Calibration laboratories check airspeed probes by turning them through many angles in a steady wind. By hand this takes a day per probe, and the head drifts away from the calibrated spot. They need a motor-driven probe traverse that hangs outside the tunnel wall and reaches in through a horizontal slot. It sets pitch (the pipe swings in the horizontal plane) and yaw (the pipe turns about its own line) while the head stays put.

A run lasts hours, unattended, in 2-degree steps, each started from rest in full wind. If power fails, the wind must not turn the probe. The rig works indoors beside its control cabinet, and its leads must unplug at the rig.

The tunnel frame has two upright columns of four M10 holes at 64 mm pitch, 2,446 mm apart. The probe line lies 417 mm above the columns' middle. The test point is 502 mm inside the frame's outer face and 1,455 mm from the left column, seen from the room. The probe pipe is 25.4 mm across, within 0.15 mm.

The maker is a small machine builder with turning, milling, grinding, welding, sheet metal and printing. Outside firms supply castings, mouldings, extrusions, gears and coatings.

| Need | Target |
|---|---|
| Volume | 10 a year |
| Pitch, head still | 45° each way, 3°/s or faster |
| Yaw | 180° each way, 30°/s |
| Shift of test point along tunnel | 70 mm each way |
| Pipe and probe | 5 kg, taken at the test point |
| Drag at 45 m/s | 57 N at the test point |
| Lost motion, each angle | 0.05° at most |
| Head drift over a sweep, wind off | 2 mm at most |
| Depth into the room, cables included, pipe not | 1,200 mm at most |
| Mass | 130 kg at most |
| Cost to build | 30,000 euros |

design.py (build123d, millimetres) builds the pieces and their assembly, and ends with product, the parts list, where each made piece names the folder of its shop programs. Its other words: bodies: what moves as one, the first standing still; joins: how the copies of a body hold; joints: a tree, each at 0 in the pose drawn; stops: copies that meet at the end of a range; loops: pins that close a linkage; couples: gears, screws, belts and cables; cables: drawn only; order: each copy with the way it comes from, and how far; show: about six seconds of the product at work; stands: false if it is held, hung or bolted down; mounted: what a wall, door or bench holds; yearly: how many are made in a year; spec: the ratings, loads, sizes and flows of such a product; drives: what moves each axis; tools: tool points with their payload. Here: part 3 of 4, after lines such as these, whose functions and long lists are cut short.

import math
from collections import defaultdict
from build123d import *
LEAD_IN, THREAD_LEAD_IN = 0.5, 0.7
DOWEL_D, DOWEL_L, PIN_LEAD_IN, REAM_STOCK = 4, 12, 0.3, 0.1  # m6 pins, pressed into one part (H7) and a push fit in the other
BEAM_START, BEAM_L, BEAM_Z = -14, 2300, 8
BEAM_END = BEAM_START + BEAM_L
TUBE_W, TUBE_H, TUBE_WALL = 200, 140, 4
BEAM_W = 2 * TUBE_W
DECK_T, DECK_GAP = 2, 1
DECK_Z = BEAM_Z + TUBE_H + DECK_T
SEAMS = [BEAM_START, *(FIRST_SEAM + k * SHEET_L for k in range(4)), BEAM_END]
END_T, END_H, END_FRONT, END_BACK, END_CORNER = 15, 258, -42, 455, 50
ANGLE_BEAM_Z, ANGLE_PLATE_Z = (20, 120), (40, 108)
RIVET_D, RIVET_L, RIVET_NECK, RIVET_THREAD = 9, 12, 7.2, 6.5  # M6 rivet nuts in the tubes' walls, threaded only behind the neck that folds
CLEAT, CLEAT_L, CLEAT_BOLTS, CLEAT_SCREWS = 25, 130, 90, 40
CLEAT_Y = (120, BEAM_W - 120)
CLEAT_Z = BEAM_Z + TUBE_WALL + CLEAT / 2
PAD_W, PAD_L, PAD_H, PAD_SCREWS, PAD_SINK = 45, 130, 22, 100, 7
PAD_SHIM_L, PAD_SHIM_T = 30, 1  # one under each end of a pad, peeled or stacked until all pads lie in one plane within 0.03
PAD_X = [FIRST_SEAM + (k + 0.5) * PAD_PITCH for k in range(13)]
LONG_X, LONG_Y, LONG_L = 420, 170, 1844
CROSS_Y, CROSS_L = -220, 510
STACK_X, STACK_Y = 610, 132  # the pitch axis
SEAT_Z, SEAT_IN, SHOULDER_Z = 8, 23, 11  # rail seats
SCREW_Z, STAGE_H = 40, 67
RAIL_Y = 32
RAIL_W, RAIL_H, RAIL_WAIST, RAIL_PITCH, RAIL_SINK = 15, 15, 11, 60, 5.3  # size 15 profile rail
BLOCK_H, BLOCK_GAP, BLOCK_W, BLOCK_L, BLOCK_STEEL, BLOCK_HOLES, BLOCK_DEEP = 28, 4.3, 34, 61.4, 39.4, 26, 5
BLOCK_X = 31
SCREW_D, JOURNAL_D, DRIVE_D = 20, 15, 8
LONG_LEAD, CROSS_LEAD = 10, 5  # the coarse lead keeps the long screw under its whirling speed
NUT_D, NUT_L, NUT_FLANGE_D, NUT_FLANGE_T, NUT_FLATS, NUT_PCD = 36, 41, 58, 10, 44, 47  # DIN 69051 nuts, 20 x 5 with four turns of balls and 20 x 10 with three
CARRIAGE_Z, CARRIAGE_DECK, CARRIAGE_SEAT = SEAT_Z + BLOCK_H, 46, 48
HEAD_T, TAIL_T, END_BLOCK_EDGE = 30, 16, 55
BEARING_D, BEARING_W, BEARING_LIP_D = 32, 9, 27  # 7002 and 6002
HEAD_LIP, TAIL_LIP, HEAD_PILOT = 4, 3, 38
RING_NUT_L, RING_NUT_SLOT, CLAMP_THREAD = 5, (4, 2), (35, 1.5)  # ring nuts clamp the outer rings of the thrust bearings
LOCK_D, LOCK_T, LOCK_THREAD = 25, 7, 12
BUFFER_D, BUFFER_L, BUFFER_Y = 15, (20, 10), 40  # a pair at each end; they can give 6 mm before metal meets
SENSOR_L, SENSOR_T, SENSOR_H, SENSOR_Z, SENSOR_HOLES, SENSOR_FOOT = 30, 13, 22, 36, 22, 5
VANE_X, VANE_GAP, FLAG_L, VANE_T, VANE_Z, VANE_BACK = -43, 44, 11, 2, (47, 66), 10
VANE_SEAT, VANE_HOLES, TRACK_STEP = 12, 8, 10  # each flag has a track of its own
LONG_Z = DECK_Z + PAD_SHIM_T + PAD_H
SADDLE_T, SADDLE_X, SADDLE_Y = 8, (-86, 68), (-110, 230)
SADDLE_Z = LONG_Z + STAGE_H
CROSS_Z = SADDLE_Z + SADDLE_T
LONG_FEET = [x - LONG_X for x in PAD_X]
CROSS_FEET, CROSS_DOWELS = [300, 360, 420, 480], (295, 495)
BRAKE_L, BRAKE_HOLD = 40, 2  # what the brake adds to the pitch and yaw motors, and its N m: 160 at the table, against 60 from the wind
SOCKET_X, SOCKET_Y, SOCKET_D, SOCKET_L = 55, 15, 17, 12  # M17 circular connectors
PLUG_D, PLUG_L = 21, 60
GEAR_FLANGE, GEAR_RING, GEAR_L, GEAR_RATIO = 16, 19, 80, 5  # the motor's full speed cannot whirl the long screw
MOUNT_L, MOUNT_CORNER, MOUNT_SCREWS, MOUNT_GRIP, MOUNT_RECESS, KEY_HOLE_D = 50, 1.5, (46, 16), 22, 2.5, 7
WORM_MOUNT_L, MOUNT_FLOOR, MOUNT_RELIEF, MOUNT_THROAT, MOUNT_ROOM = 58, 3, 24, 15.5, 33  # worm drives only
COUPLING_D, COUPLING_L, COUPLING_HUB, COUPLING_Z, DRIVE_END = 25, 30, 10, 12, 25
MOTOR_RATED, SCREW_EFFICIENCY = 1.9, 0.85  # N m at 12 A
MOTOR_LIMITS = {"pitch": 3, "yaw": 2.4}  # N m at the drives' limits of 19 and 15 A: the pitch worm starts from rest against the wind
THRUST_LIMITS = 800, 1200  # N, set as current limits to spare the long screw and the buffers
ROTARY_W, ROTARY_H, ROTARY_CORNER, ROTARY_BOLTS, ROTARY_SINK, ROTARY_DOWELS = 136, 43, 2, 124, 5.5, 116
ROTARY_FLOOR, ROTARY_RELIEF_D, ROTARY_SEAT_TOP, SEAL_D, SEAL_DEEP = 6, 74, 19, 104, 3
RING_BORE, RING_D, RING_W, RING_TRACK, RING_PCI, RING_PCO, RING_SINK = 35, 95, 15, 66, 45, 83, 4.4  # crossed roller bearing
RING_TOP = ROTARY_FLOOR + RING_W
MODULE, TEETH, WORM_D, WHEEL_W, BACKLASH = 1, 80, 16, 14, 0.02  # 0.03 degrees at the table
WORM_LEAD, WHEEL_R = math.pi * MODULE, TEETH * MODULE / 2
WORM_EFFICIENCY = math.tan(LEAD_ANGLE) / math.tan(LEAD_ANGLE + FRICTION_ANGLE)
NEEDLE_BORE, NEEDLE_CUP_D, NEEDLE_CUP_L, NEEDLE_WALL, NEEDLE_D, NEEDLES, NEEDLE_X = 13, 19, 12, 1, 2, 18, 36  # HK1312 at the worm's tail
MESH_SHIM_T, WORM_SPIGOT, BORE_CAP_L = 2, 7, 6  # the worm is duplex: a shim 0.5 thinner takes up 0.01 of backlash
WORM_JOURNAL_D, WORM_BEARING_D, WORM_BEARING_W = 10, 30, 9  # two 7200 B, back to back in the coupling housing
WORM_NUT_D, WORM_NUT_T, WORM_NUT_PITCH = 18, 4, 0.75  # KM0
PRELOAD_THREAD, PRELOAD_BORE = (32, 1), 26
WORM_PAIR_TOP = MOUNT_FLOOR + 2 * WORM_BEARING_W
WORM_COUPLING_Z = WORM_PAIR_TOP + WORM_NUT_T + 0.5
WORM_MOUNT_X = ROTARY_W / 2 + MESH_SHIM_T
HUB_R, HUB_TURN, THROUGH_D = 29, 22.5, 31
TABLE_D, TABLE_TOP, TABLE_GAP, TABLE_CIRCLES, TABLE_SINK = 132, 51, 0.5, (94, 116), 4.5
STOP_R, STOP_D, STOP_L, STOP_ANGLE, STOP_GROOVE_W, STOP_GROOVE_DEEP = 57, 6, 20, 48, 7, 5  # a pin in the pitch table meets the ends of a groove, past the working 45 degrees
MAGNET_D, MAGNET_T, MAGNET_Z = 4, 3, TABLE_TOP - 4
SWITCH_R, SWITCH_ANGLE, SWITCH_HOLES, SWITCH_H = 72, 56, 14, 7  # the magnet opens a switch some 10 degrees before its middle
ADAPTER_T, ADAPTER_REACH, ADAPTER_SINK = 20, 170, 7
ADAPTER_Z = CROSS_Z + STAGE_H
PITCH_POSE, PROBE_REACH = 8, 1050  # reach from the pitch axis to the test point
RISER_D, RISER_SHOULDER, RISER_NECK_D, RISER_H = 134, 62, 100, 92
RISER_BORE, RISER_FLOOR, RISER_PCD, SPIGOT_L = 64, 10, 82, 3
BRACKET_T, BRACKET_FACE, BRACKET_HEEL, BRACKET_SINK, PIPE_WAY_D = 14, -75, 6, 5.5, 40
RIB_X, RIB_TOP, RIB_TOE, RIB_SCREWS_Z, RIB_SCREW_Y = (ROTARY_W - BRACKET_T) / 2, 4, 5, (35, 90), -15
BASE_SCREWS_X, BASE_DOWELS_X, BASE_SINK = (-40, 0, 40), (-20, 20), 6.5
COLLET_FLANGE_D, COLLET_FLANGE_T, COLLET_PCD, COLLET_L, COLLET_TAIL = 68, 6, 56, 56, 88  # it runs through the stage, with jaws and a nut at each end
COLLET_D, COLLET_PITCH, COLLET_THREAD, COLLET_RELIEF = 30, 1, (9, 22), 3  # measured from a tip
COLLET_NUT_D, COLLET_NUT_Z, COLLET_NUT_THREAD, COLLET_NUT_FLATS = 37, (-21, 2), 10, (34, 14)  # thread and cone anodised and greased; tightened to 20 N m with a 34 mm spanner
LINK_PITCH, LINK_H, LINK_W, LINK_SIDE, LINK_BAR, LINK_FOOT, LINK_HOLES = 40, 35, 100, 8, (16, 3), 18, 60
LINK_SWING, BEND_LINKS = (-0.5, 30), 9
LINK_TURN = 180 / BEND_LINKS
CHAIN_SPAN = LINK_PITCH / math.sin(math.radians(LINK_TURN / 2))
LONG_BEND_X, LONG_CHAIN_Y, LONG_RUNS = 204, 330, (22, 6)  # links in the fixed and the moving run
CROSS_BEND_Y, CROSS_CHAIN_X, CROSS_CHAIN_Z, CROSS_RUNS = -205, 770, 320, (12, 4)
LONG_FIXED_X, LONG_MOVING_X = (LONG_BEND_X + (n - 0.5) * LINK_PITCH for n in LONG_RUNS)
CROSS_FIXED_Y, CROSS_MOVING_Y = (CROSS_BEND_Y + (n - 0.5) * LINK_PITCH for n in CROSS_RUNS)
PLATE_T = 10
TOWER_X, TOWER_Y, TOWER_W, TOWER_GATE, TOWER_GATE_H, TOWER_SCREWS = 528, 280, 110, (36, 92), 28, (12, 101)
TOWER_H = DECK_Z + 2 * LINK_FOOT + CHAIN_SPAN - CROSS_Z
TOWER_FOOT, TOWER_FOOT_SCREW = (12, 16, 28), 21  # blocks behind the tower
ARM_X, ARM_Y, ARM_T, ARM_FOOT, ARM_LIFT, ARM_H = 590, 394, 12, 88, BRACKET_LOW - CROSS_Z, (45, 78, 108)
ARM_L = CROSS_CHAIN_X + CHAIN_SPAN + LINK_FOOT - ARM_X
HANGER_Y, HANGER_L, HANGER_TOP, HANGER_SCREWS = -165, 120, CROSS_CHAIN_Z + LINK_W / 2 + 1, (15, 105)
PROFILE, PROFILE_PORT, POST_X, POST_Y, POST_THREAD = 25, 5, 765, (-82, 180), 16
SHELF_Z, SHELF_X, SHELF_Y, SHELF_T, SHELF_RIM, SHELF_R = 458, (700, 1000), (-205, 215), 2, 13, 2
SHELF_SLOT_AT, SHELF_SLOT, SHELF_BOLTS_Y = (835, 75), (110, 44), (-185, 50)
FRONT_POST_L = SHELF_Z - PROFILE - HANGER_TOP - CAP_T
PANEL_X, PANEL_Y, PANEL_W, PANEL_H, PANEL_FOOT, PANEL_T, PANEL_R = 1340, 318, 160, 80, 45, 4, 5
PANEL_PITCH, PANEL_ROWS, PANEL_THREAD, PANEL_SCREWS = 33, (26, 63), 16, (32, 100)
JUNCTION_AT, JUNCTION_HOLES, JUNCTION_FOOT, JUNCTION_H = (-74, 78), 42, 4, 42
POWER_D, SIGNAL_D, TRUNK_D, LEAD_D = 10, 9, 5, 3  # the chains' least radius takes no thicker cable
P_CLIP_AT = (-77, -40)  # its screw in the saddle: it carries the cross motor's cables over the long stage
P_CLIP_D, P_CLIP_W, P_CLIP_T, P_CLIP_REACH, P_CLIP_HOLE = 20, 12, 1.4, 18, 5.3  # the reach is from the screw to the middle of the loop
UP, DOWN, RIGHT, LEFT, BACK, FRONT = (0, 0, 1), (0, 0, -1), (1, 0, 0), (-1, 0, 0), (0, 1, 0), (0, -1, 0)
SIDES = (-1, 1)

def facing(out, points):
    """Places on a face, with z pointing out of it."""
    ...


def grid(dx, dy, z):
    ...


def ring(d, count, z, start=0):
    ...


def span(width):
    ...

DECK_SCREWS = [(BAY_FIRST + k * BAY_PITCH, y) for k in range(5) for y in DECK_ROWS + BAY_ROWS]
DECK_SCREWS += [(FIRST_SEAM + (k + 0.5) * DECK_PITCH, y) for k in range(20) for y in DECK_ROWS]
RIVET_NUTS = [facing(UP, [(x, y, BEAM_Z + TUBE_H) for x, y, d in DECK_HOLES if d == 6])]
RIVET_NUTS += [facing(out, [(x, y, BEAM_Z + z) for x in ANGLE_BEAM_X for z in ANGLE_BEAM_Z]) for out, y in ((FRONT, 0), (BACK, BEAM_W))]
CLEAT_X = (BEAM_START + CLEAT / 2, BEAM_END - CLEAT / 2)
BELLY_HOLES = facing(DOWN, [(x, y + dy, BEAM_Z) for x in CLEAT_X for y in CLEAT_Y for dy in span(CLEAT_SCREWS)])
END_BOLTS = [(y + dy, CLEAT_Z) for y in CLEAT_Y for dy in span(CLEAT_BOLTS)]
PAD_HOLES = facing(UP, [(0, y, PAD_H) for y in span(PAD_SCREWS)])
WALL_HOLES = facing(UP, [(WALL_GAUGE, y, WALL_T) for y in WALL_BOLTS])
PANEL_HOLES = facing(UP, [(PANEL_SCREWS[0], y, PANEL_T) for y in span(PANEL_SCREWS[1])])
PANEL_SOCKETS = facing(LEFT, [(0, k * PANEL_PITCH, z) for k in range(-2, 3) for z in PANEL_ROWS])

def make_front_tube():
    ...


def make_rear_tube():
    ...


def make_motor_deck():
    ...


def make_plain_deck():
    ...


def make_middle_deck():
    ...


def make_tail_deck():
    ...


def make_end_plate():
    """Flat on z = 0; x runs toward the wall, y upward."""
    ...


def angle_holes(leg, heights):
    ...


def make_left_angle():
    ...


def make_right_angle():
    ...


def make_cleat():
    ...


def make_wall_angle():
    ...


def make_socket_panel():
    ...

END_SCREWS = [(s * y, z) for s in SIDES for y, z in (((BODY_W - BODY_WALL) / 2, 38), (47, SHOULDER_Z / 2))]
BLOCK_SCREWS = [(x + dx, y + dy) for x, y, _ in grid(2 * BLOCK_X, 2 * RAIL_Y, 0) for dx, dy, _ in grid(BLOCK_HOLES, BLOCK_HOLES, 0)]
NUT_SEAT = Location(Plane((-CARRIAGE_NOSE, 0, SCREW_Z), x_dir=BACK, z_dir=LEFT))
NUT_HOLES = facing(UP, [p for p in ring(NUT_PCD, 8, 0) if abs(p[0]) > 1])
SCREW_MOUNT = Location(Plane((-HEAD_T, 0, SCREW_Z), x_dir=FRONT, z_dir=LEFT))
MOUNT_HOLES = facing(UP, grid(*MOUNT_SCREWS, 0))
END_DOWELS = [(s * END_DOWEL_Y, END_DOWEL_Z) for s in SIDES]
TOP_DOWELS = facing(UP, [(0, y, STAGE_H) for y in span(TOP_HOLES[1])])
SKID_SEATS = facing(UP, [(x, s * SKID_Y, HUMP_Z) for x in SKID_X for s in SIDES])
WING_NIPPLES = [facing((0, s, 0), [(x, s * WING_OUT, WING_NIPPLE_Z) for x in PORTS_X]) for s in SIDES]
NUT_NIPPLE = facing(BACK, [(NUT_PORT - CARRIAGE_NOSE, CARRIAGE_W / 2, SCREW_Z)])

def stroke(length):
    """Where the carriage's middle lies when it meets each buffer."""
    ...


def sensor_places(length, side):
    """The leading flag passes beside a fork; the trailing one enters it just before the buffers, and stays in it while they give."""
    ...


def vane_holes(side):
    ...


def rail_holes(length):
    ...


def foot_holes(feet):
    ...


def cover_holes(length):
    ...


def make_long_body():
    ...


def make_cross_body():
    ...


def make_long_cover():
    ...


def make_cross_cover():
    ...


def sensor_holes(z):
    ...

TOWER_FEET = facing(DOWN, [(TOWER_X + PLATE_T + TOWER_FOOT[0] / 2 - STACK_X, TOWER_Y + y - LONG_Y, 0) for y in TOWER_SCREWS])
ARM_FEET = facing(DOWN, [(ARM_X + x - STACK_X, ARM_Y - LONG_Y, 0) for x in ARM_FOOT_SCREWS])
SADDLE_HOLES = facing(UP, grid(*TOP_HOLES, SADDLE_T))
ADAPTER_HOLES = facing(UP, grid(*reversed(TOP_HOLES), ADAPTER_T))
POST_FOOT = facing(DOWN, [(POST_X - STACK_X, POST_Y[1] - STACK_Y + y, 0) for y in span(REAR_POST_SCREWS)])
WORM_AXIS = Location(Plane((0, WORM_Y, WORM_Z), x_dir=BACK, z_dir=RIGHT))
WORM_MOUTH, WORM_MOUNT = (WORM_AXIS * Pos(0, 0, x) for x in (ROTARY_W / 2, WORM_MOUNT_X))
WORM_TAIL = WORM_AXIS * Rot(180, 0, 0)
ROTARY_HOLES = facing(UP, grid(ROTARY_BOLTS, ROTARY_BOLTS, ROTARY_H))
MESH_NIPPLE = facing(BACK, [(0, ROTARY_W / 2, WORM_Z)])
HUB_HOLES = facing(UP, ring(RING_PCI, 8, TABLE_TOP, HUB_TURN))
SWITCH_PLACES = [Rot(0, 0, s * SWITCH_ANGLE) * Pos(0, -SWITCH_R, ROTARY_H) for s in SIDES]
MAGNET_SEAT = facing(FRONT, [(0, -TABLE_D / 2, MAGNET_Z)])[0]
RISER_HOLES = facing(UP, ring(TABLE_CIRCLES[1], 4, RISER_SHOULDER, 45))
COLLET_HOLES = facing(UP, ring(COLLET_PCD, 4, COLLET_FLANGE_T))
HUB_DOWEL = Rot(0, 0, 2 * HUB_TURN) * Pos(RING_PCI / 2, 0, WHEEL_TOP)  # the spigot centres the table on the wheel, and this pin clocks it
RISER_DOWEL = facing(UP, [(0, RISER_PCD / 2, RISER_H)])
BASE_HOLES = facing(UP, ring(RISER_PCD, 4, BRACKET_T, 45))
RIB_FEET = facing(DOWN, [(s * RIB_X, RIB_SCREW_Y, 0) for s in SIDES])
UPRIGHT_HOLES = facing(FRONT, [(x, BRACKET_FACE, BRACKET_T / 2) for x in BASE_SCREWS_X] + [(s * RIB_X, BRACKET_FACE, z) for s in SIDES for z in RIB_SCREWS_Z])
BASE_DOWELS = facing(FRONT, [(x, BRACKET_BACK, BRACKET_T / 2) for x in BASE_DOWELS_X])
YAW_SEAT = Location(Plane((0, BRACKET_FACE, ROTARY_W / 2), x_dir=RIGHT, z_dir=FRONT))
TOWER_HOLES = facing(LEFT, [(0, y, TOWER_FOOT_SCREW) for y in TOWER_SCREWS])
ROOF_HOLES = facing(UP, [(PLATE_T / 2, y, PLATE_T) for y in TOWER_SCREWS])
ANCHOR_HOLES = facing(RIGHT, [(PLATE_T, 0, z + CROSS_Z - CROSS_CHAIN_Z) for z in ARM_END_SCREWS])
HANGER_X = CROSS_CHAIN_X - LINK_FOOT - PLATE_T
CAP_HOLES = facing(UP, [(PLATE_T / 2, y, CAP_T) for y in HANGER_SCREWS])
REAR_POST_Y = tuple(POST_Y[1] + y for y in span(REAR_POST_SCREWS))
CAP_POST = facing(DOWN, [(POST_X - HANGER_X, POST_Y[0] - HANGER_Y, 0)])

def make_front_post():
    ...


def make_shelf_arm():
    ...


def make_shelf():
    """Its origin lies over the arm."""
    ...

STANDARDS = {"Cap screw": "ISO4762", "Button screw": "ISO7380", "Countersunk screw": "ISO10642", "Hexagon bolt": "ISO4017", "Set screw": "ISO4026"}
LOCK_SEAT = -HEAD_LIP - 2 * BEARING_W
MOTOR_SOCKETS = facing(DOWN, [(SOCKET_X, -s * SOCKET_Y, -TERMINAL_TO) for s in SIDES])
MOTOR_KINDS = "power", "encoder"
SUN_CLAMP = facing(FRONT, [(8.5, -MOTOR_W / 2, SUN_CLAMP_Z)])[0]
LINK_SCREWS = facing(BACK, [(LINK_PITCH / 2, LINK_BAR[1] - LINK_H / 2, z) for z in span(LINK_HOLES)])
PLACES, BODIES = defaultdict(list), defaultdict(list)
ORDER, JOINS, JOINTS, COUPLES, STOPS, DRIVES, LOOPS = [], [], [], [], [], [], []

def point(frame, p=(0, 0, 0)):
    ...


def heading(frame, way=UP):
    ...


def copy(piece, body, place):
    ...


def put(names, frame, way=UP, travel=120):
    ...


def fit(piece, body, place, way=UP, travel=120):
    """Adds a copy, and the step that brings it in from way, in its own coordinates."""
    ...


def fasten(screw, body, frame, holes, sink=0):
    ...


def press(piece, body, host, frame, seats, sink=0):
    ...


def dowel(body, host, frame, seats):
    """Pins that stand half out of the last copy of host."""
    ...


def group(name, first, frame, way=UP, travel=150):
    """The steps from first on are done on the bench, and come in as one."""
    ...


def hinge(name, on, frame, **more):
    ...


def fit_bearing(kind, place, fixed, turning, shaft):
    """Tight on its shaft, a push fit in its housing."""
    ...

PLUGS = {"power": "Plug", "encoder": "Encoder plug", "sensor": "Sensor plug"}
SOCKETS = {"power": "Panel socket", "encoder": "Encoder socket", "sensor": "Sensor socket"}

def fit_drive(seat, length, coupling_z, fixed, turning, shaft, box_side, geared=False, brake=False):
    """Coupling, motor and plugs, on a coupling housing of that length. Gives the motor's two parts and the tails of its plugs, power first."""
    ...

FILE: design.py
def linear_stage(name, fixed, frame, length, feet, at, side, speed, lead, ratio=1, dowels=()):
    title, spindle = name.capitalize(), f"{name} screw"
    slide, axis = frame * Pos(at, 0, 0), frame * facing(RIGHT, [(0, 0, SCREW_Z)])[0]
    first = len(ORDER)
    fit(f"{title} body", fixed, frame)
    if dowels:
        dowel(fixed, f"{title} body", frame, facing(DOWN, [(x, 0, 0) for x in dowels]))
        group(f"{name} body", first, frame)
    fasten("Button screw M5x14", fixed, frame, foot_holes(feet))
    for s in SIDES:
        seat = frame * Pos(0, s * RAIL_Y, SEAT_Z)
        fit(f"{title} rail", fixed, seat)
        fasten("Cap screw M4x16", fixed, seat, facing(UP, [(x, 0, RAIL_H) for x in rail_holes(length)]), RAIL_SINK)
        for x in (BLOCK_X, -BLOCK_X):
            fit(f"{title} guide block", name, seat * Pos(at + x, 0, 0), LEFT, at + 2 * BLOCK_L)
    first = len(ORDER)
    screw, nut = copy(f"{title} ball screw", spindle, axis), copy(f"{title} ball nut", name, slide * NUT_SEAT)
    put([screw, nut], frame)
    carriage = fit("Carriage", name, slide, RIGHT, length)
    fasten("Button screw M6x20", name, slide * NUT_SEAT, NUT_HOLES, -NUT_FLANGE_T)  # snug; tightened near the bearing block, before the cover goes on
    press("Cover skid", name, carriage, slide, SKID_SEATS)
    for seats in (*WING_NIPPLES, NUT_NIPPLE):
        press("Grease nipple", name, carriage, slide, seats)
    group(f"{name} carriage", first, frame)
    fasten("Cap screw M4x16", name, slide, facing(UP, [(*p, CARRIAGE_SEAT) for p in BLOCK_SCREWS]))
    ends = (("Bearing block", "Buffer", frame, -1, HEAD_T, "Cap screw M4x40"), ("Tail block", "Tail buffer", frame * Pos(length, 0, 0), 1, TAIL_T, "Cap screw M4x25"))
    for (piece, rubber, place, way, thick, bolt), reach in zip(ends, stroke(length)):
        dowel(fixed, f"{title} body", place, facing((way, 0, 0), [(0, *p) for p in END_DOWELS]))
        first = len(ORDER)
        fit(piece, fixed, place)
        buffers = [fit(rubber, fixed, place * p, UP, 30) for p in facing((-way, 0, 0), [(0, s * BUFFER_Y, SCREW_Z) for s in SIDES])]
        group(f"{name} {piece.lower()}", first, place, (way, 0, 0), 80)
        fasten(bolt, fixed, place, facing((way, 0, 0), [(way * thick, *p) for p in END_SCREWS]))
        STOPS.append({"joint": name, "at": reach - at, "between": [carriage, buffers[0]]})
    seat = frame * SCREW_MOUNT
    for k in range(2):
        fit_bearing("Thrust bearing", seat * Pos(0, 0, HEAD_LIP - HEAD_T + k * BEARING_W), fixed, spindle, screw)
    fit("Lock nut", spindle, seat * Pos(0, 0, -LOCK_SEAT - HEAD_T))
    fit("Clamp ring", fixed, seat * Pos(0, 0, -LOCK_SEAT - HEAD_T))
    fit_bearing("Tail bearing", axis * Pos(0, 0, length + TAIL_LIP), fixed, spindle, screw)
    JOINS.append([fit("Circlip", spindle, axis * Pos(0, 0, length + TAIL_LIP + BEARING_W), UP, 40), screw, "snap"])
    fit("Screw motor mount", fixed, seat)
    fasten("Cap screw M4x30", fixed, seat * Pos(0, 0, MOUNT_L), MOUNT_HOLES, MOUNT_L - MOUNT_GRIP)
    motor, plugs = fit_drive(seat, MOUNT_L, COUPLING_Z, fixed, spindle, screw, -side, ratio > 1)
    fit(f"{title} cover", fixed, frame)
    fasten("Button screw M4x8", fixed, frame, cover_holes(length))
    sensors = [frame * p for p in sensor_places(length, side)]
    outer = int(side < 0)  # the fork on the outer track
    fit("Sensor spacer", fixed, sensors[outer], UP, 40)
    sensors[outer] = sensors[outer] * Pos(0, 0, TRACK_STEP)
    for k, sensor in enumerate(sensors):
        fit("Slot sensor", fixed, sensor, UP, 40)
        fasten("Cap screw M3x20" if k == outer else "Cap screw M3x12", fixed, sensor, sensor_holes(6))
    vane = slide * Pos(VANE_X, 0, 0) * Rot(0, 0, 90 - 90 * side) * Pos(-VANE_X, 0, 0)
    fit("Vane", name, vane)
    fasten("Cap screw M3x25", name, vane, vane_holes(side))
    JOINTS.append({"name": name, "type": "slide", "on": fixed, "moves": name, "at": point(slide, (0, 0, SCREW_Z)), "axis": heading(axis), "range": [x - at for x in stroke(length)]})
    hinge(spindle, fixed, axis)
    COUPLES.insert(0, {"follows": spindle, "drive": name, "ratio": -360 / lead, "between": [screw, nut], "unit": True})
    thrust = MOTOR_RATED * ratio * SCREW_EFFICIENCY * 2000 * math.pi / lead
    DRIVES.append({"joint": name, "by": motor, "rated": min(round(thrust), THRUST_LIMITS[0]), "peak": THRUST_LIMITS[1], "speed": speed, "brake": False})
    return plugs, [s * facing(FRONT, [(0, -SENSOR_FOOT, SENSOR_T / 2)])[0] for s in sensors]

def rotary_stage(name, fixed, host, frame, turn, limit):
    spindle, axis, table, seat = f"{name} worm", frame * WORM_AXIS, frame * Rot(0, 0, turn), frame * WORM_MOUNT
    dowel(fixed, host, frame, facing(UP, ring(ROTARY_DOWELS, 2, 0)))
    first = len(ORDER)
    housing = fit("Rotary housing", fixed, frame)
    tail = frame * WORM_TAIL * Pos(0, 0, NEEDLE_X)
    put([cup := copy("Needle cup", fixed, tail), copy("Needle cage", fixed, tail)], tail, UP, 60)
    JOINS.append([cup, housing, "press"])
    press("Bore cap", fixed, housing, frame, [WORM_TAIL * Pos(0, 0, ROTARY_W / 2)], BORE_CAP_L)
    press("Grease nipple", fixed, housing, frame, MESH_NIPPLE)
    floor = Pos(0, 0, ROTARY_FLOOR)
    put([copy("Table bearing outer", fixed, frame * floor), copy("Table bearing inner", name, table * floor)], frame)
    fasten("Cap screw M4x16", fixed, frame, facing(UP, ring(RING_PCO, 8, RING_TOP)), RING_SINK)
    wheel = fit("Worm wheel", name, table, UP, 40)
    dowel(name, "Worm wheel", table, [HUB_DOWEL])
    bench = len(ORDER)
    top = fit("Table", name, table)
    if limit < 180:
        (pin,) = press("Stop pin", name, top, table, [Pos(0, -STOP_R, ROTARY_H - STOP_GROOVE_DEEP + TABLE_GAP)])
        STOPS.extend({"joint": name, "at": s * limit - turn, "between": [pin, housing]} for s in SIDES)
        group(f"{name} table", bench, table)
    fasten("Cap screw M4x35", name, table, HUB_HOLES, TABLE_SINK)  # table and wheel, clamped to the inner ring
    cartridge = len(ORDER)
    worm = fit("Worm", spindle, axis * Rot(0, 0, 180 + turn * TEETH))
    fit("Worm motor mount", fixed, seat)
    for k in range(2):
        fit_bearing("Worm bearing", seat * Pos(0, 0, MOUNT_FLOOR + k * WORM_BEARING_W), fixed, spindle, worm)
    fit("Worm nut", spindle, seat * Pos(0, 0, WORM_PAIR_TOP))
    fit("Preload plug", fixed, seat * Pos(0, 0, WORM_PAIR_TOP))
    group(f"{name} worm cartridge", cartridge, axis, UP, 120)
    ORDER[-1].update(lead=WORM_LEAD, at=point(axis))  # it screws itself into the mesh
    fit("Mesh shim", fixed, frame * WORM_MOUTH, BACK, 60)
    fasten("Cap screw M4x35", fixed, seat * Pos(0, 0, WORM_MOUNT_L), MOUNT_HOLES, WORM_MOUNT_L - MOUNT_GRIP)
    if limit < 180:
        JOINS.append([fit("Magnet", name, table * MAGNET_SEAT * Pos(0, 0, -MAGNET_T)), top, "glue"])
        for place in SWITCH_PLACES:
            fit("Pitch switch", fixed, frame * place)
            fasten("Cap screw M3x12", fixed, frame * place, facing(UP, [(x, 0, SWITCH_H) for x in span(SWITCH_HOLES)]))
    else:  # the spare holes over the gear room are plugged
        fasten("Set screw M6x8", name, table, facing(UP, ring(TABLE_CIRCLES[0], 4, TABLE_TOP, 45)), LEAD_IN)
    motor, plugs = fit_drive(seat, WORM_MOUNT_L, WORM_COUPLING_Z, fixed, spindle, worm, -1, brake=True)
    group(f"{name} stage", first, frame)
    fasten("Cap screw M5x50", fixed, frame, ROTARY_HOLES, ROTARY_SINK)
    hinge(name, fixed, frame * Pos(0, 0, RING_TOP), range=[-limit - turn, limit - turn])
    hinge(spindle, fixed, axis)
    COUPLES.append({"follows": spindle, "drive": name, "ratio": TEETH, "between": [worm, wheel]})
    rated, peak = (int(torque * TEETH * WORM_EFFICIENCY) for torque in (MOTOR_RATED, MOTOR_LIMITS[name]))
    DRIVES.append({"joint": name, "by": motor, "rated": rated, "peak": peak, "speed": 30, "brake": True})
    return plugs


WORLD = Location()

# Beam
TUBES = fit("Front tube", "frame", WORLD), fit("Rear tube", "frame", WORLD, BACK)
for seats in RIVET_NUTS:
    nuts = [copy("Rivet nut", "frame", seat) for seat in seats]
    put(nuts, seats[0])
    JOINS += [[nut, TUBES[seat.position.Y > TUBE_W], "crimp"] for nut, seat in zip(nuts, seats)]  # upset behind the wall, drawn without the bulge
for sheet, x in zip(("Motor deck", "Plain deck", "Middle deck", "Plain deck", "Tail deck"), SEAMS):
    fit(sheet, "frame", Pos(x, 0, DECK_Z - DECK_T))
fasten("Button screw M4x8", "frame", WORLD, facing(UP, [(*p, DECK_Z) for p in DECK_SCREWS]))
PADS = [Pos(x, LONG_Y, DECK_Z + PAD_SHIM_T) for x in PAD_X]
put([copy("Pad shim", "frame", pad * Pos(0, y, -PAD_SHIM_T)) for pad in PADS for y in span(PAD_SCREWS)], WORLD)
put([copy("Stage pad", "frame", pad) for pad in PADS], WORLD)
fasten("Cap screw M6x30", "frame", WORLD, [pad * hole for pad in PADS for hole in PAD_HOLES], PAD_SINK)
PANEL = Pos(PANEL_X, PANEL_Y, DECK_Z)
fit("Socket panel", "frame", PANEL)
fasten("Button screw M6x20", "frame", PANEL, PANEL_HOLES)
PANEL_KINDS = *MOTOR_KINDS, "sensor", "sensor", *MOTOR_KINDS * 3
for pieces, out in ((SOCKETS, 0), (PLUGS, 3)):
    put([copy(pieces[kind], "frame", PANEL * s * Pos(0, 0, out)) for s, kind in zip(PANEL_SOCKETS, PANEL_KINDS)], WORLD, LEFT)
PANEL_PLUGS = [PANEL * s * Pos(0, 0, 3 + PLUG_L) for s in PANEL_SOCKETS]

# Long stage
LONG_PLUGS, LONG_SENSORS = linear_stage("long", "frame", Pos(LONG_X, LONG_Y, LONG_Z), LONG_L, LONG_FEET, STACK_X - LONG_X, -1, 65, LONG_LEAD, GEAR_RATIO)

# Saddle and cross slide
SADDLE, TOWER = Pos(STACK_X, LONG_Y, SADDLE_Z), Pos(TOWER_X, TOWER_Y, CROSS_Z)
dowel("long", "Carriage", SADDLE * Pos(0, 0, -STAGE_H), TOP_DOWELS)
start = len(ORDER)
fit("Saddle", "long", SADDLE)
put([copy("Tower foot", "long", TOWER * Pos(PLATE_T + TOWER_FOOT[0] / 2, y, 0)) for y in TOWER_SCREWS], WORLD)
fit("Chain arm", "long", Pos(ARM_X, ARM_Y + ARM_T / 2, CROSS_Z) * Rot(90, 0, 0), BACK)
fasten("Cap screw M5x20", "long", SADDLE, TOWER_FEET + ARM_FEET)
fit("Chain tower", "long", TOWER)
fasten("Button screw M5x20", "long", TOWER, TOWER_HOLES)
group("saddle", start, WORLD)
fasten("Countersunk screw M6x20", "long", SADDLE, SADDLE_HOLES)
CROSS_STAGE = Pos(STACK_X, CROSS_Y, CROSS_Z) * Rot(0, 0, 90)
CROSS_PLUGS, CROSS_SENSORS = linear_stage("cross", "long", CROSS_STAGE, CROSS_L, CROSS_FEET, STACK_Y - CROSS_Y, 1, 50, CROSS_LEAD, dowels=CROSS_DOWELS)
JUNCTION = SADDLE * Pos(*JUNCTION_AT, SADDLE_T)
fit("Terminal block", "long", JUNCTION)
fasten("Cap screw M3x12", "long", JUNCTION, facing(UP, [(0, y, JUNCTION_FOOT) for y in span(JUNCTION_HOLES)]))
ROOF, ANCHOR = TOWER * Pos(0, 0, TOWER_H), Pos(ARM_X + ARM_L, ARM_Y, CROSS_CHAIN_Z)
fit("Chain roof", "long", ROOF)
fasten("Cap screw M5x20", "long", ROOF, ROOF_HOLES)
fit("Chain anchor", "long", ANCHOR, RIGHT)
fasten("Cap screw M5x20", "long", ANCHOR, ANCHOR_HOLES)

# Pitch stage, riser and bracket
ADAPTER = Pos(STACK_X, STACK_Y, ADAPTER_Z)
dowel("cross", "Carriage", CROSS_STAGE * Pos(STACK_Y - CROSS_Y, 0, 0), TOP_DOWELS)
start = len(ORDER)
fit("Adapter plate", "cross", ADAPTER)
fit("Rear post", "cross", Pos(POST_X, POST_Y[1], ADAPTER_Z + ADAPTER_T))
fasten("Cap screw M6x30", "cross", ADAPTER, POST_FOOT)
group("adapter", start, WORLD)
fasten("Cap screw M6x25", "cross", ADAPTER, ADAPTER_HOLES, ADAPTER_SINK)
PITCH_STAGE = ADAPTER * Pos(0, 0, ADAPTER_T) * Rot(0, 0, -90)
PITCH_PLUGS = rotary_stage("pitch", "cross", "Adapter plate", PITCH_STAGE, PITCH_POSE, STOP_ANGLE)
RISER = ADAPTER * Pos(0, 0, ADAPTER_T + TABLE_TOP) * Rot(0, 0, PITCH_POSE)
fit("Riser", "pitch", RISER)
fasten("Cap screw M6x16", "pitch", RISER, RISER_HOLES, RISER_SHOULDER - RISER_FLOOR)
BRACKET = RISER * Pos(0, 0, RISER_H)
dowel("pitch", "Riser", RISER, RISER_DOWEL)
start = len(ORDER)
fit("Bracket base", "pitch", BRACKET)
dowel("pitch", "Bracket base", BRACKET, BASE_DOWELS)
put([copy("Bracket rib", "pitch", BRACKET * Pos(s * RIB_X, 0, 0)) for s in SIDES], WORLD)
fasten("Cap screw M5x20", "pitch", BRACKET, RIB_FEET, BRACKET_SINK)
fit("Bracket upright", "pitch", BRACKET, FRONT)
fasten("Cap screw M5x20", "pitch", BRACKET, UPRIGHT_HOLES, BRACKET_SINK)
group("bracket", start, WORLD)
fasten("Cap screw M6x20", "pitch", BRACKET, BASE_HOLES, BASE_SINK)

# Yaw stage and collet
YAW_PLUGS = rotary_stage("yaw", "pitch", "Bracket upright", BRACKET * YAW_SEAT, 0, 180)
COLLET = BRACKET * YAW_SEAT * Pos(0, 0, TABLE_TOP)
fit("Collet", "yaw", COLLET)
fasten("Button screw M4x10", "yaw", COLLET, COLLET_HOLES)
for tip in (Pos(0, 0, COLLET_L), Pos(0, 0, -COLLET_TAIL) * Rot(180, 0, 0)):
    fit("Collet nut", "yaw", COLLET * tip, UP, 40)  # run up against the springy jaws; further on it closes them on the pipe

# Shelf, with the hanger of the cross chain
HANGER, SHELF = Pos(HANGER_X, HANGER_Y, HANGER_TOP), Pos(POST_X, 0, SHELF_Z)
start = len(ORDER)
fit("Hanger cap", "cross", HANGER)
fit("Front post", "cross", Pos(POST_X, POST_Y[0], SHELF_Z - PROFILE - FRONT_POST_L))
fasten("Cap screw M6x25", "cross", HANGER, CAP_POST, ADAPTER_SINK)
fit("Chain hanger", "cross", HANGER, DOWN)
fasten("Button screw M5x30", "cross", HANGER, CAP_HOLES)
fit("Shelf arm", "cross", SHELF * Pos(0, 0, -PROFILE / 2))
fit("Shelf", "cross", SHELF)
fit("Grommet", "cross", Pos(*SHELF_SLOT_AT, SHELF_Z), UP, 30)
fasten("Button screw M6x40", "cross", SHELF, facing(UP, [(0, POST_Y[0], SHELF_T)]))
fasten("Button screw M6x35", "cross", SHELF, facing(UP, [(0, y, SHELF_T) for y in SHELF_BOLTS_Y]))
put([copy("Nut M6", "cross", SHELF * p) for p in facing(DOWN, [(0, y, -PROFILE) for y in SHELF_BOLTS_Y])], WORLD, DOWN)
group("shelf", start, WORLD, FRONT, 450)
fasten("Button screw M6x40", "cross", SHELF, facing(UP, [(0, y, SHELF_T) for y in REAR_POST_Y]))


def link_heading(t):
    """Heading of a link that is t pitches into the bend."""
    if t > (BEND_LINKS + 1) / 2:
        return 180 - link_heading(BEND_LINKS + 1 - t)
    return LINK_TURN * (max(t, 0) ** 2 / 2 if t < 1 else t - 0.5)


def chain_turns(runs, moved=0):
    """The turn at each pin once the moving end has travelled so far; the bend rolls at half that rate."""
    first = runs[0] - 1 - moved / (2 * LINK_PITCH)
    return [link_heading(k - first) - link_heading(k - 1 - first) for k in range(sum(runs) + BEND_LINKS)]


def cable_chain(name, fixed, place, runs):
    """Lays the links from the fixed end; gives each link's body and place."""
    turns, links = chain_turns(runs), []
    for k, turn in enumerate(turns):
        place = place * Pos(LINK_PITCH if k else 0, 0, 0) * Rot(0, 0, turn)
        body = {0: fixed, len(turns) - 1: name}.get(k, f"{name} link {k}")
        end = body in (fixed, name)
        # A link's cheeks are sprung open over the pins of the last
        ORDER.append({"put": [copy("Chain end" if end else "Chain link", body, place)], "in_place": "opened"})
        if end:
            fasten("Button screw M6x20" if body == "frame" else "Button screw M6x12", body, place, LINK_SCREWS)
        else:
            hinge(body, links[-1][0], place, range=[a - turn for a in LINK_SWING], limp=True)
        links.append((body, place))
    LOOPS.append({"between": [links[-2][0], name], "at": point(place), "axis": heading(place)})
    return links


LONG_CHAIN = cable_chain("long", "frame", Location(Plane((LONG_FIXED_X + LINK_PITCH / 2, LONG_CHAIN_Y, DECK_Z + LINK_FOOT), x_dir=LEFT, z_dir=BACK)), LONG_RUNS)
CROSS_CHAIN = cable_chain("cross", "long", Location(Plane((CROSS_CHAIN_X + CHAIN_SPAN, CROSS_FIXED_Y + LINK_PITCH / 2, CROSS_CHAIN_Z), x_dir=FRONT, z_dir=DOWN)), CROSS_RUNS)

# End brackets
for x, cleat_x, way in zip((BEAM_START, BEAM_END), CLEAT_X, SIDES):
    out, outer = (way, 0, 0), x + way * END_T
    put([copy("Cleat", "frame", Pos(cleat_x, y, CLEAT_Z)) for y in CLEAT_Y], WORLD, out)
    fasten("Button screw M6x16", "frame", WORLD, [p for p in BELLY_HOLES if abs(p.position.X - x) < CLEAT])
    fit("End plate", "frame", Location(Plane.YZ.offset(min(x, outer))), (0, 0, way))
    fasten("Hexagon bolt M8x35", "frame", WORLD, facing(out, [(outer, *p) for p in END_BOLTS]))
    wall = Location(Plane((outer, END_BACK, END_H / 2), x_dir=FRONT, z_dir=out))
    fit("Wall angle", "frame", wall)
    fasten("Hexagon bolt M8x20", "frame", wall, WALL_HOLES)
for x, y, turn in ((BEAM_START, 0, -90), (BEAM_END, BEAM_W, 90), (BEAM_END, 0, 180), (BEAM_START, BEAM_W, 0)):
    corner = Pos(x, y, BEAM_Z) * Rot(0, 0, turn)
    piece, plate_leg, beam_leg = ("Left angle", "x", "y") if turn % 180 else ("Right angle", "y", "x")
    fit(piece, "frame", corner, RIGHT if turn % 180 else BACK)
    fasten("Button screw M6x16", "frame", corner, angle_holes(plate_leg, ANGLE_PLATE_Z))
    fasten("Button screw M6x16", "frame", corner, angle_holes(beam_leg, ANGLE_BEAM_Z))

# ---------------------------------------------------------------- cables

GREEN, GREY, YELLOW = "#14574a rubber", "#b9bcc0 rubber", "#e6cd2a rubber"
CABLES, TIES = [], []


def run(body, *corners):
    """Points and directions along straight legs whose corners are rounded as widely as the legs allow."""
    p = [Vector(*c) for c in corners]
    legs = [b - a for a, b in zip(p, p[1:])]
    bends = [0, *(math.tan(math.radians(a.get_angle(b)) / 2) + 1e-3 for a, b in zip(legs, legs[1:])), 0]
    radii = [leg.length / (a + b) for leg, a, b in zip(legs, bends, bends[1:])]
    marks = [(p[0], legs[0])]
    for k in range(1, len(legs)):
        reach = min(radii[k - 1], radii[k]) * bends[k]
        marks += [(p[k] - legs[k - 1].normalized() * reach, legs[k - 1]), (p[k] + legs[k].normalized() * reach, legs[k])]
    marks.append((p[-1], legs[-1]))
    kept = marks[:1] + [m for m, after in zip(marks[1:], marks[2:]) if min((m[0] - after[0]).length, (m[0] - p[0]).length) > 4] + marks[-1:]
    return [[body, [round(v, 2) for v in at], [round(v, 4) for v in way.normalized()]] for at, way in kept]


def leaving(body, end):
    return [[body, point(end), heading(end)]]


def entering(body, end):
    return [[body, point(end), heading(end, DOWN)]]


def tail(end, length):
    """The last leg, straight into a plug."""
    return point(end, (0, 0, length)), point(end)


def lane(links, offset):
    return [[body, point(place, (LINK_PITCH / 2, 0, offset)), heading(place, RIGHT)] for body, place in links]


def cable(d, finish, *parts):
    CABLES.append({"d": d, "finish": finish, "through": [p for part in parts for p in part]})


def tie(*places):
    """Ties round the last two cables, where they pass nearest to these places."""
    for place in places:
        (body, *power), (_, signal, _) = (min(c["through"], key=lambda p: math.dist(p[1], place)) for c in CABLES[-2:])
        at, along = map(Vector, power)
        plane = Plane(at, x_dir=Vector(UP) - along * along.Z, z_dir=along)
        across = plane.to_local_coords(Vector(signal)) * (SIGNAL_D / (POWER_D + SIGNAL_D))
        TIES.append(copy("Cable tie", body, Location(plane) * Pos(across.X, across.Y, plane.to_local_coords(Vector(place)).Z)))


def to_tower(socket, offset):
    """From the panel through the long chain."""
    return leaving("frame", PANEL_PLUGS[socket]) + [["frame", point(LONG_CHAIN[0][1], (-25, 0, offset)), LEFT]] + lane(LONG_CHAIN[:-1], offset)


KINDS = ((POWER_D, GREEN), (SIGNAL_D, GREY))
EXIT_X, EXIT_Z = LONG_MOVING_X - LINK_PITCH / 2, DECK_Z + LINK_FOOT + CHAIN_SPAN

# Long motor
for k, (plug, y, turn_x) in enumerate(zip(LONG_PLUGS, (202, 214), (30, 15))):
    z = DECK_Z + SIGNAL_D / 2 + 3.5
    cable(SIGNAL_D, YELLOW, run("frame", point(plug), (turn_x, plug.position.Y, plug.position.Z), (turn_x, y, z), (420, y, z), (480, y + 50, z), (1120, y + 50, z)), entering("frame", PANEL_PLUGS[k]))

# Cross motor
P_CLIP = SADDLE * Pos(*P_CLIP_AT, SADDLE_T)
CROSS_PAIR = (
    [(452, 308, EXIT_Z), (488, 292, 292), (515, 215, 270), (520, 20, 268), (522, -110, 257), (522, -205, 263), (522, -260, 270), (522, -360, 279), (522, -432, 277), (468, -496, 257), (522, -546, 292)],
    [(442, 296, EXIT_Z), (479, 286, 284), (513, 213, 259), (518, 20, 257), (520, -110, 246), (520, -205, 251), (520, -260, 258), (520, -360, 268), (520, -432, 266), (484, -514, 246), (536, -568, 279)],
)
for k, ((d, finish), offset, under) in enumerate(zip(KINDS, (-22, -34), (SIGNAL_D, 0))):
    way = run("long", (EXIT_X, LONG_CHAIN_Y + offset, EXIT_Z), *CROSS_PAIR[k], *tail(CROSS_PLUGS[k], 45))
    behind = sum(y > P_CLIP.position.Y for _, (_, y, _), _ in way)
    held = [["long", point(P_CLIP, (-P_CLIP_REACH, 0, P_CLIP_T + under + d / 2)), FRONT]]
    cable(d, finish, to_tower(4 + k, offset), way[:behind], held, way[behind:])
fit("Cable clip", "long", P_CLIP, UP, 40)
fasten("Button screw M5x10", "long", P_CLIP, facing(UP, [(0, 0, 2 * P_CLIP_T)]))
tie((470, 300, 345), (515, 195, 265), (519, 25, 260), (519, -20, 260), (519, -175, 260), (520, -232, 260), (520, -415, 270))


def to_hanger(socket, offset, height):
    """On through the tower's foot, behind the cross slide and through the cross chain."""
    y, z, low, far = LONG_CHAIN_Y + offset, CROSS_CHAIN_Z + height, CROSS_Z + 20, CROSS_CHAIN_X + CHAIN_SPAN
    between = run("long", (EXIT_X, y, EXIT_Z), (452, y, EXIT_Z), (468, y, low), (680, y, low), (790, y, z), (far, y, z), (far, CROSS_FIXED_Y + 30, z))
    return to_tower(socket, offset) + between + lane(CROSS_CHAIN, -height)


# Pitch motor
PITCH_PAIR = (
    [(770, 12, 352), (738, 12, 434), (728, -100, 446), (724, -248, 444), (672, -285, 414)],
    [(770, 24, 339), (728, 24, 426), (721, -100, 437), (719, -258, 434), (668, -296, 400)],
)
for k, ((d, finish), offset, height) in enumerate(zip(KINDS, (-3, 9), (32, 19))):
    cable(d, finish, to_hanger(6 + k, offset, height), run("cross", (CROSS_CHAIN_X, -35, CROSS_CHAIN_Z + height), *PITCH_PAIR[k], *tail(PITCH_PLUGS[k], 80)))
tie((730, -30, 435), (724, -80, 440), (724, -100, 440), (724, -210, 440))

# Yaw motor: up through the shelf, and round it in a loop that takes up the pitch
YAW_PAIR = (
    [(770, 5, 288), (829, 5, 425), (829, 105, 471), (829, 190, 471), (735, 190, 471), (735, -172, 471), (810, -172, 471)],
    [(770, 17, 301), (841, 10, 425), (840, 105, 471), (840, 201, 471), (724, 201, 472), (724, -183, 472), (810, -183, 472)],
)
YAW_RISE, YAW_RISE_WAY = ((968, 0, 510), (981, 10, 510)), (0, 0.85, 0.5)
for k, ((d, finish), offset, height) in enumerate(zip(KINDS, (33, 21), (-32, -19))):
    loop = run("cross", (CROSS_CHAIN_X, -35, CROSS_CHAIN_Z + height), *YAW_PAIR[k])
    cable(d, finish, to_hanger(8 + k, offset, height), loop, [["pitch", YAW_RISE[k], YAW_RISE_WAY]], entering("pitch", YAW_PLUGS[k]))
tie((730, 142, 470), (730, -70, 470))
ORDER.append({"put": TIES, "in_place": "tied"})

# Limits of the long stage: between the pads, under the body
FLOOR = DECK_Z + LEAD_D / 2 + 0.5
near, far = (s.position for s in LONG_SENSORS)
cable(LEAD_D, GREY, run("frame", near, near - (0, 0, 18), (610, 45, FLOOR), (860, 45, FLOOR), (860, 190, FLOOR), (860, 241, FLOOR), (1120, 241, FLOOR)), entering("frame", PANEL_PLUGS[2]))
cable(LEAD_D, GREY, run("frame", far, far - (0, 0, 18), (2060, 80, FLOOR), (1140, 80, FLOOR), (1140, 115, FLOOR), (1140, 278, FLOOR), (1190, 278, FLOOR)), entering("frame", PANEL_PLUGS[2]))

# Limits of the cross slide and the pitch stage, by way of the terminal block
TERMINAL = JUNCTION.position
cable(TRUNK_D, GREY, to_tower(3, -12.5), run("long", (EXIT_X, 317.5, EXIT_Z), (470, 317.5, EXIT_Z), (490, 305, 320), (490, 262, 300), TERMINAL + (-28, 8, 34), TERMINAL + (-8, 8, 34)))
near, far = (s.position for s in CROSS_SENSORS)
cable(LEAD_D, GREY, run("long", far, far - (0, 0, 16), TERMINAL + (4, -45, 15), TERMINAL + (4, -16.5, 15)))
LEAD_X, LEAD_Z = 533, 274
SPARE = [(545, -250, 263), (545, -325, 255), (535, -335, 212), (531, -280, 222), (LEAD_X, -215, LEAD_Z)]  # the spare length hangs in a loop
cable(LEAD_D, GREY, run("long", near, near - (0, 0, 16), *SPARE, (LEAD_X, TERMINAL.Y - 16.5, LEAD_Z)))
# Each connector is a plug and a socket on two lengths of lead, drawn as a sleeve on one
ORDER.append({"put": [copy("Lead connector", "long", p) for p in facing(BACK, [(LEAD_X, y, LEAD_Z) for y in (-160, 16)])], "in_place": "threaded"})
REAR_SWITCH, FRONT_SWITCH = ([PITCH_STAGE * place * facing((s, 0, 0), [(s * (SWITCH_HOLES / 2 + 4), 0, SWITCH_H / 2)])[0] for s in SIDES] for place in SWITCH_PLACES)
cable(LEAD_D, GREY, run("cross", *reversed(tail(FRONT_SWITCH[0], 26)), *tail(REAR_SWITCH[1], 26)))  # the two switches lie in series
BEHIND = [TERMINAL + (4, 0, JUNCTION_H), TERMINAL + (4, 0, 60), (548, 272, 308), (548, 316, 308), (CROSS_CHAIN_X + CHAIN_SPAN, 316, 315), (CROSS_CHAIN_X + CHAIN_SPAN, CROSS_FIXED_Y + 30, 315)]
ACROSS = [(CROSS_CHAIN_X, -35, 315), (CROSS_CHAIN_X, 10, 315), (720, 50, 342), (720, 230, 342), (625, 230, 380)]
cable(LEAD_D, GREY, run("long", *BEHIND), lane(CROSS_CHAIN, 5), run("cross", *ACROSS, *tail(REAR_SWITCH[0], 24)))

# ---------------------------------------------------------------- show


def chain_pose(name, runs, moved):
    turns = [b - a for a, b in zip(chain_turns(runs), chain_turns(runs, moved))]
    return {f"{name} link {k}": round(turns[k], 4) for k in range(2, len(turns) - 1) if k != len(turns) - runs[1] + 2}


def show_step(long, cross, pitch, yaw, seconds):
    move = {"long": round(long, 3), "cross": round(cross, 3), "pitch": round(pitch - PITCH_POSE, 3), "yaw": round(yaw, 3)}
    return {"move": {**move, **chain_pose("long", LONG_RUNS, long), **chain_pose("cross", CROSS_RUNS, cross)}, "seconds": seconds, "steady": True}


def calibration_sweep(limit=40, advance=68):
    """Swings to one end, then pitches in 2 degree steps about a test point that stands still, while the probe rolls."""
    steps = [show_step(0, advance * k / 6, PITCH_POSE - (limit + PITCH_POSE) * k / 6, -30 * k, 0.2) for k in range(1, 7)]
    for pitch in range(2 - limit, limit + 1, 2):
        a, end = math.radians(pitch), math.radians(limit)
        steps.append(show_step(PROBE_REACH * (math.sin(a) + math.sin(end)), advance - PROBE_REACH * (math.cos(a) - math.cos(end)), pitch, 180 * pitch / limit, 0.13))
    return steps


# ---------------------------------------------------------------- pieces

MACHINED, EXTRUDED, SHEET = "aluminium 6061-T6", "aluminium 6063-T6", "aluminium 5052-H32"
BRIGHT, BLACK = "aluminium", "black anodised"


def made(names, material, finish):
    return {name: {"folder": name.lower().replace(" ", "_"), "material": material, "finish": finish} for name in names}

def bought(name, material, finish, grams, *threads):
    return {"bought": name, "material": material, "finish": finish, "grams": grams, **({"threads": list(threads)} if threads else {})}


def thread(male, d, pitch, start, length):
    """Along z from start."""
    return {"male": male, "d": d, "pitch": pitch, "from": list(start), "to": [start[0], start[1], start[2] + length]}


def stage_units(title, length, lead, kilonewtons):
    rail = f"profile rail and carriages 15, standard, {length} long, 11.4 kN"
    screw = f"ball screw and preloaded nut {SCREW_D} x {lead}, thread {length + HEAD_LIP + TAIL_LIP} long, {kilonewtons} kN"
    return {
        f"{title} rail": bought(rail, "bearing steel", "ground steel", round(1.45 * length)),
        f"{title} guide block": bought(rail, "bearing steel", "ground steel", 180, *(thread(False, 4, 0.7, p, -BLOCK_DEEP) for p in grid(BLOCK_HOLES, BLOCK_HOLES, BLOCK_H))),
        f"{title} ball screw": bought(
            screw, "bearing steel", "bright steel", round(2.35 * length),
            thread(True, SCREW_D, lead, (0, 0, 0), length), thread(True, JOURNAL_D, 1, (0, 0, LOCK_SEAT - LOCK_THREAD), LOCK_THREAD + 2),
        ),
        f"{title} ball nut": bought(screw, "bearing steel", "grey steel", 338, thread(False, SCREW_D, lead, (0, 0, -NUT_L), NUT_L + NUT_FLANGE_T)),
    }


SERVO = "brushless servo motor NEMA 23, 48 V 480 W, 1.9 N m, 5.7 N m peak, 2400 rpm, with multi-turn absolute encoder"
BRAKE_SERVO = f"{SERVO} and spring-applied brake, 24 V, {BRAKE_HOLD} N m"
GEARHEAD = f"planetary gearbox NEMA 23, {GEAR_RATIO}:1, with clamping input hub"
CHAIN = "cable chain 100 x 35, pitch 40, least radius 75"
ROLLER_RING = "bolted crossed roller bearing 35 x 95 x 15, static 22.3 kN"
WORM_BEARING = "angular contact ball bearing 7200 B, 10 x 30 x 9, for paired mounting, 7 kN, static 3.35 kN"
NEEDLE_BEARING = "drawn cup needle bearing HK1312, 13 x 19 x 12"
CODINGS = {"power": "4 poles, code 1, 20 A", "encoder": "12 poles, code 2, 3 A", "sensor": "7 poles, code 3, 3 A"}
PIECES = {
    **made(("Front tube", "Rear tube", "Left angle", "Right angle", "Long body", "Cross body", "Front post", "Shelf arm"), EXTRUDED, BRIGHT),
    **made(("Motor deck", "Plain deck", "Middle deck", "Tail deck", "Wall angle", "Socket panel", "Long cover", "Cross cover", "Shelf", "Mesh shim"), SHEET, BRIGHT),
    **made(("End plate", "Cleat", "Stage pad", "Vane", "Adapter plate", "Chain tower", "Chain roof", "Chain arm", "Chain anchor", "Chain hanger", "Hanger cap", "Rear post"), MACHINED, BRIGHT),
    **made(("Bearing block", "Tail block", "Carriage", "Saddle", "Screw motor mount", "Worm motor mount", "Rotary housing"), MACHINED, BLACK),
    **made(("Riser", "Bracket base", "Bracket upright", "Bracket rib", "Collet", "Collet nut"), MACHINED, BLACK),
    **made(("Sensor spacer", "Tower foot"), MACHINED, BRIGHT),
    **made(("Table",), "stainless steel 303", "blackened steel"),  # not magnetic, so the limit magnet reaches its switches
    **made(("Preload plug", "Clamp ring"), "steel C45", "blackened steel"),
    **stage_units("Long", LONG_L, LONG_LEAD, 10),
    **stage_units("Cross", CROSS_L, CROSS_LEAD, 15.2),
    # Worm and wheel come from a gear maker as a lapped pair, with shaft ends and hub finished to order.
    "Worm": bought(
        "duplex worm shaft, module 1, 1 start, pitch diameter 16, stub thread 1.1 thick, case-hardened to 60 HRC, thread and journals ground", "case-hardening steel 16MnCr5", "ground steel", 185,
        thread(True, WORM_JOURNAL_D, WORM_NUT_PITCH, (0, 0, WORM_MOUNT_X + WORM_PAIR_TOP - 1), WORM_NUT_T + 1),
    ),
    "Worm wheel": bought("throated duplex worm wheel, module 1, 80 teeth, stub form 2.02 thick, face 14, centre distance 48, spun-cast CuAl10Fe5Ni5, 70 N m", "bronze CuAl10", "bronze", 513),
    "Motor": bought(SERVO, "aluminium", "black paint", 1150, *(thread(True, SOCKET_D, 1, point(s), -SOCKET_L) for s in MOTOR_SOCKETS)),
    "Rotor": bought(SERVO, "steel", "bright steel", 270),
    "Brake motor": bought(BRAKE_SERVO, "aluminium", "black paint", 1600, *(thread(True, SOCKET_D, 1, point(s), -SOCKET_L) for s in MOTOR_SOCKETS)),
    "Brake rotor": bought(BRAKE_SERVO, "steel", "bright steel", 320),
    "Gearhead flange": bought(GEARHEAD, "aluminium", "black paint", 110),
    "Gearhead ring": bought(GEARHEAD, "steel", "copper", 230),
    "Gearhead body": bought(GEARHEAD, "aluminium", "aluminium", 340),
    "Gearhead sun": bought(GEARHEAD, "steel", "bright steel", 50, {"male": False, "d": 3, "pitch": 0.5, "from": point(SUN_CLAMP, (0, 0, -29)), "to": point(SUN_CLAMP, (0, 0, -38))}),
    "Gearhead carrier": bought(GEARHEAD, "steel", "bright steel", 240),
    "Coupling": bought("bellows coupling 25 x 30 with clamp hubs, bores 8 and 9.525, 6 N m", "aluminium", "bright steel", 35),
    "Thrust bearing outer": bought("angular contact ball bearing 7002, 15 x 32 x 9", "bearing steel", "ground steel", 20),
    "Thrust bearing inner": bought("angular contact ball bearing 7002, 15 x 32 x 9", "bearing steel", "ground steel", 11),
    "Tail bearing outer": {"bought": "BEARING 6002"},
    "Tail bearing inner": {"bought": "BEARING 6002"},
    "Worm bearing outer": bought(WORM_BEARING, "bearing steel", "ground steel", 21),
    "Worm bearing inner": bought(WORM_BEARING, "bearing steel", "ground steel", 9),
    "Needle cup": bought(NEEDLE_BEARING, "case-hardened sheet steel", "bright steel", 5.5),
    "Needle cage": bought(NEEDLE_BEARING, "bearing steel 100Cr6 needles in a steel cage", "bright steel", 4.5),
    "Worm nut": bought("self-locking bearing lock nut M10x0.75, 18 x 4", "steel", "blackened steel", 4, thread(False, WORM_JOURNAL_D, WORM_NUT_PITCH, (0, 0, 0), WORM_NUT_T)),
    "Bore cap": bought("rubber-covered sealing cap 19 x 6", "rubber NBR", "black rubber", 2),
    "Dowel": {"bought": f"ISO2338 {DOWEL_D}x{DOWEL_L}"},
    "Stop pin": bought("hardened dowel pin 6 m6 x 20, steel, ISO 8734", "hardened steel, 60 HRC", "ground steel", 4.4),
    "Grease nipple": bought("flush drive-in grease nipple 6 x 6, funnel type", "steel", "zinc steel", 1),
    "Cover skid": bought("push-in glide button, head 10, for a 6 mm hole", "acetal (POM)", "white plastic", 0.3),
    "Pad shim": bought("slotted laminated shim 45 x 30 x 1 for M6, leaves of 0.025", "aluminium", "aluminium", 3),
    "Table bearing outer": bought(ROLLER_RING, "bearing steel", "ground steel", 371),
    "Table bearing inner": bought(ROLLER_RING, "bearing steel", "ground steel", 249, *(thread(False, 4, 0.7, p, -RING_W) for p in ring(RING_PCI, 8, RING_W, HUB_TURN))),
    "Lock nut": bought("self-locking bearing lock nut M15x1, 25 x 7", "steel", "blackened steel", 14, thread(False, JOURNAL_D, 1, (0, 0, 0), LOCK_T)),
    "Circlip": bought("shaft circlip DIN 471 15 x 1, groove 14.3 x 1.1", "spring steel", "blackened spring steel", 0.7),
    **{
        name: bought(f"rubber bump stop {BUFFER_D} x {length}, 70 Shore A, stud M4 x 10", "rubber", "black rubber", 3 + length / 5, thread(True, 4, 0.7, (0, 0, 0), -10))
        for name, length in zip(("Buffer", "Tail buffer"), BUFFER_L)
    },
    "Slot sensor": bought("slot photo sensor 24 V, 5 mm fork, with lead", "PBT", "black plastic", 8),
    "Pitch switch": bought("magnetic reed limit switch 24 V, normally closed, opens at 2 to 2.5 mT, with lead", "PBT", "black plastic", 3),
    "Magnet": {"bought": "MAGNET 4x3"},
    "Terminal block": bought("two-level sensor terminal block, 6 poles, 24 V 6 A, with screw flanges", "PA6", "#3fa56a plastic", 28),
    "Lead connector": bought("in-line sensor lead connector M8, 3 poles", "TPU", "#3fa56a plastic", 5),
    **{PLUGS[kind]: bought(f"keyed circular cable plug M17, shielded, {code}", "brass", "nickel", 60, thread(False, SOCKET_D, 1, (0, 0, 0), SOCKET_L + 1)) for kind, code in CODINGS.items()},
    **{
        SOCKETS[kind]: bought(
            f"keyed circular feed-through socket M17, shielded, {code}", "brass", "nickel", 30, thread(True, PANEL_THREAD, 1, (0, 0, 0), -16), thread(True, SOCKET_D, 1, (0, 0, 3), SOCKET_L)
        )
        for kind, code in CODINGS.items()
    },
    "Chain link": bought(CHAIN, "PA6-GF30", "black plastic", 36),
    "Chain end": bought(CHAIN, "PA6-GF30", "black plastic", 32),  # drawn without the comb to which the cables are tied for relief
    "Cable tie": {**bought("cable tie 3.6 x 140, nylon, 180 N", "pa66", "natural white nylon", 0.7), "flexible": True},
    "Cable clip": bought("nylon P-clip 20 mm, 12 wide, M5, natural", "pa6", "natural white nylon", 2),
    "Grommet": bought("rubber grommet strip for 2 mm sheet, cut to length", "rubber", "black rubber", 9),
    "Rivet nut": bought("knurled rivet nut M6 with small countersunk head, grip 2 to 4.5", "steel", "zinc steel", 3, thread(False, 6, 1, (0, 0, RIVET_THREAD - RIVET_L), -RIVET_THREAD)),
    "Nut M6": {"bought": "ISO7040 M6"},
    **{name: {"bought": name.replace(kind, standard)} for name in PLACES for kind, standard in STANDARDS.items() if name.startswith(kind)},
}
for name in ("Button screw M4x8", "Button screw M5x20", "Button screw M6x16", "Cap screw M3x25", "Cap screw M4x35", "Cap screw M4x40", "Set screw M6x8"):
    PIECES[name]["finish"] = "zinc steel"
PIECES["Set screw M6x8"]["bought"] += " with thread lock patch"  # they tighten on nothing, and pass over the worm
PIECES["Collet"]["threads"] = [thread(True, COLLET_D, COLLET_PITCH, (0, 0, tip + way * COLLET_THREAD[0]), way * (COLLET_THREAD[1] - COLLET_THREAD[0])) for tip, way in ((COLLET_L, -1), (-COLLET_TAIL, 1))]
PIECES["Collet nut"]["threads"] = [thread(False, COLLET_D, COLLET_PITCH, (0, 0, COLLET_NUT_Z[0]), COLLET_NUT_THREAD)]
for name, (d, pitch), host, seat in (("Preload plug", PRELOAD_THREAD, "Worm motor mount", Pos(0, 0, WORM_PAIR_TOP)), ("Clamp ring", CLAMP_THREAD, "Bearing block", SCREW_MOUNT * Pos(0, 0, -LOCK_SEAT - HEAD_T))):
    PIECES[name]["threads"] = [thread(True, d, pitch, (0, 0, 0), RING_NUT_L)]
    PIECES[host]["threads"] = [{"male": False, "d": d, "pitch": pitch, "from": point(seat, (0, 0, RING_NUT_L + 0.5)), "to": point(seat, (0, 0, -0.5))}]


def copies(name, part):
    return [place * part for place in PLACES[name]]


if __name__ == "__main__":
    assembly = Compound(children=[
        *copies("Front tube", make_front_tube()),  # Front tube
        *copies("Rear tube", make_rear_tube()),  # Rear tube
        *copies("Left angle", make_left_angle()),  # Left angle
        *copies("Right angle", make_right_angle()),  # Right angle
        *copies("Long body", make_long_body()),  # Long body
        *copies("Cross body", make_cross_body()),  # Cross body
        *copies("Front post", make_front_post()),  # Front post
        *copies("Shelf arm", make_shelf_arm()),  # Shelf arm
        *copies("Motor deck", make_motor_deck()),  # Motor deck
        *copies("Plain deck", make_plain_deck()),  # Plain deck
        *copies("Middle deck", make_middle_deck()),  # Middle deck
        *copies("Tail deck", make_tail_deck()),  # Tail deck
        *copies("Wall angle", make_wall_angle()),  # Wall angle
        *copies("Socket panel", make_socket_panel()),  # Socket panel
        *copies("Long cover", make_long_cover()),  # Long cover
        *copies("Cross cover", make_cross_cover()),  # Cross cover
        *copies("Shelf", make_shelf()),  # Shelf
        *copies("End plate", make_end_plate()),  # End plate
        *copies("Cleat", make_cleat()),  # Cleat
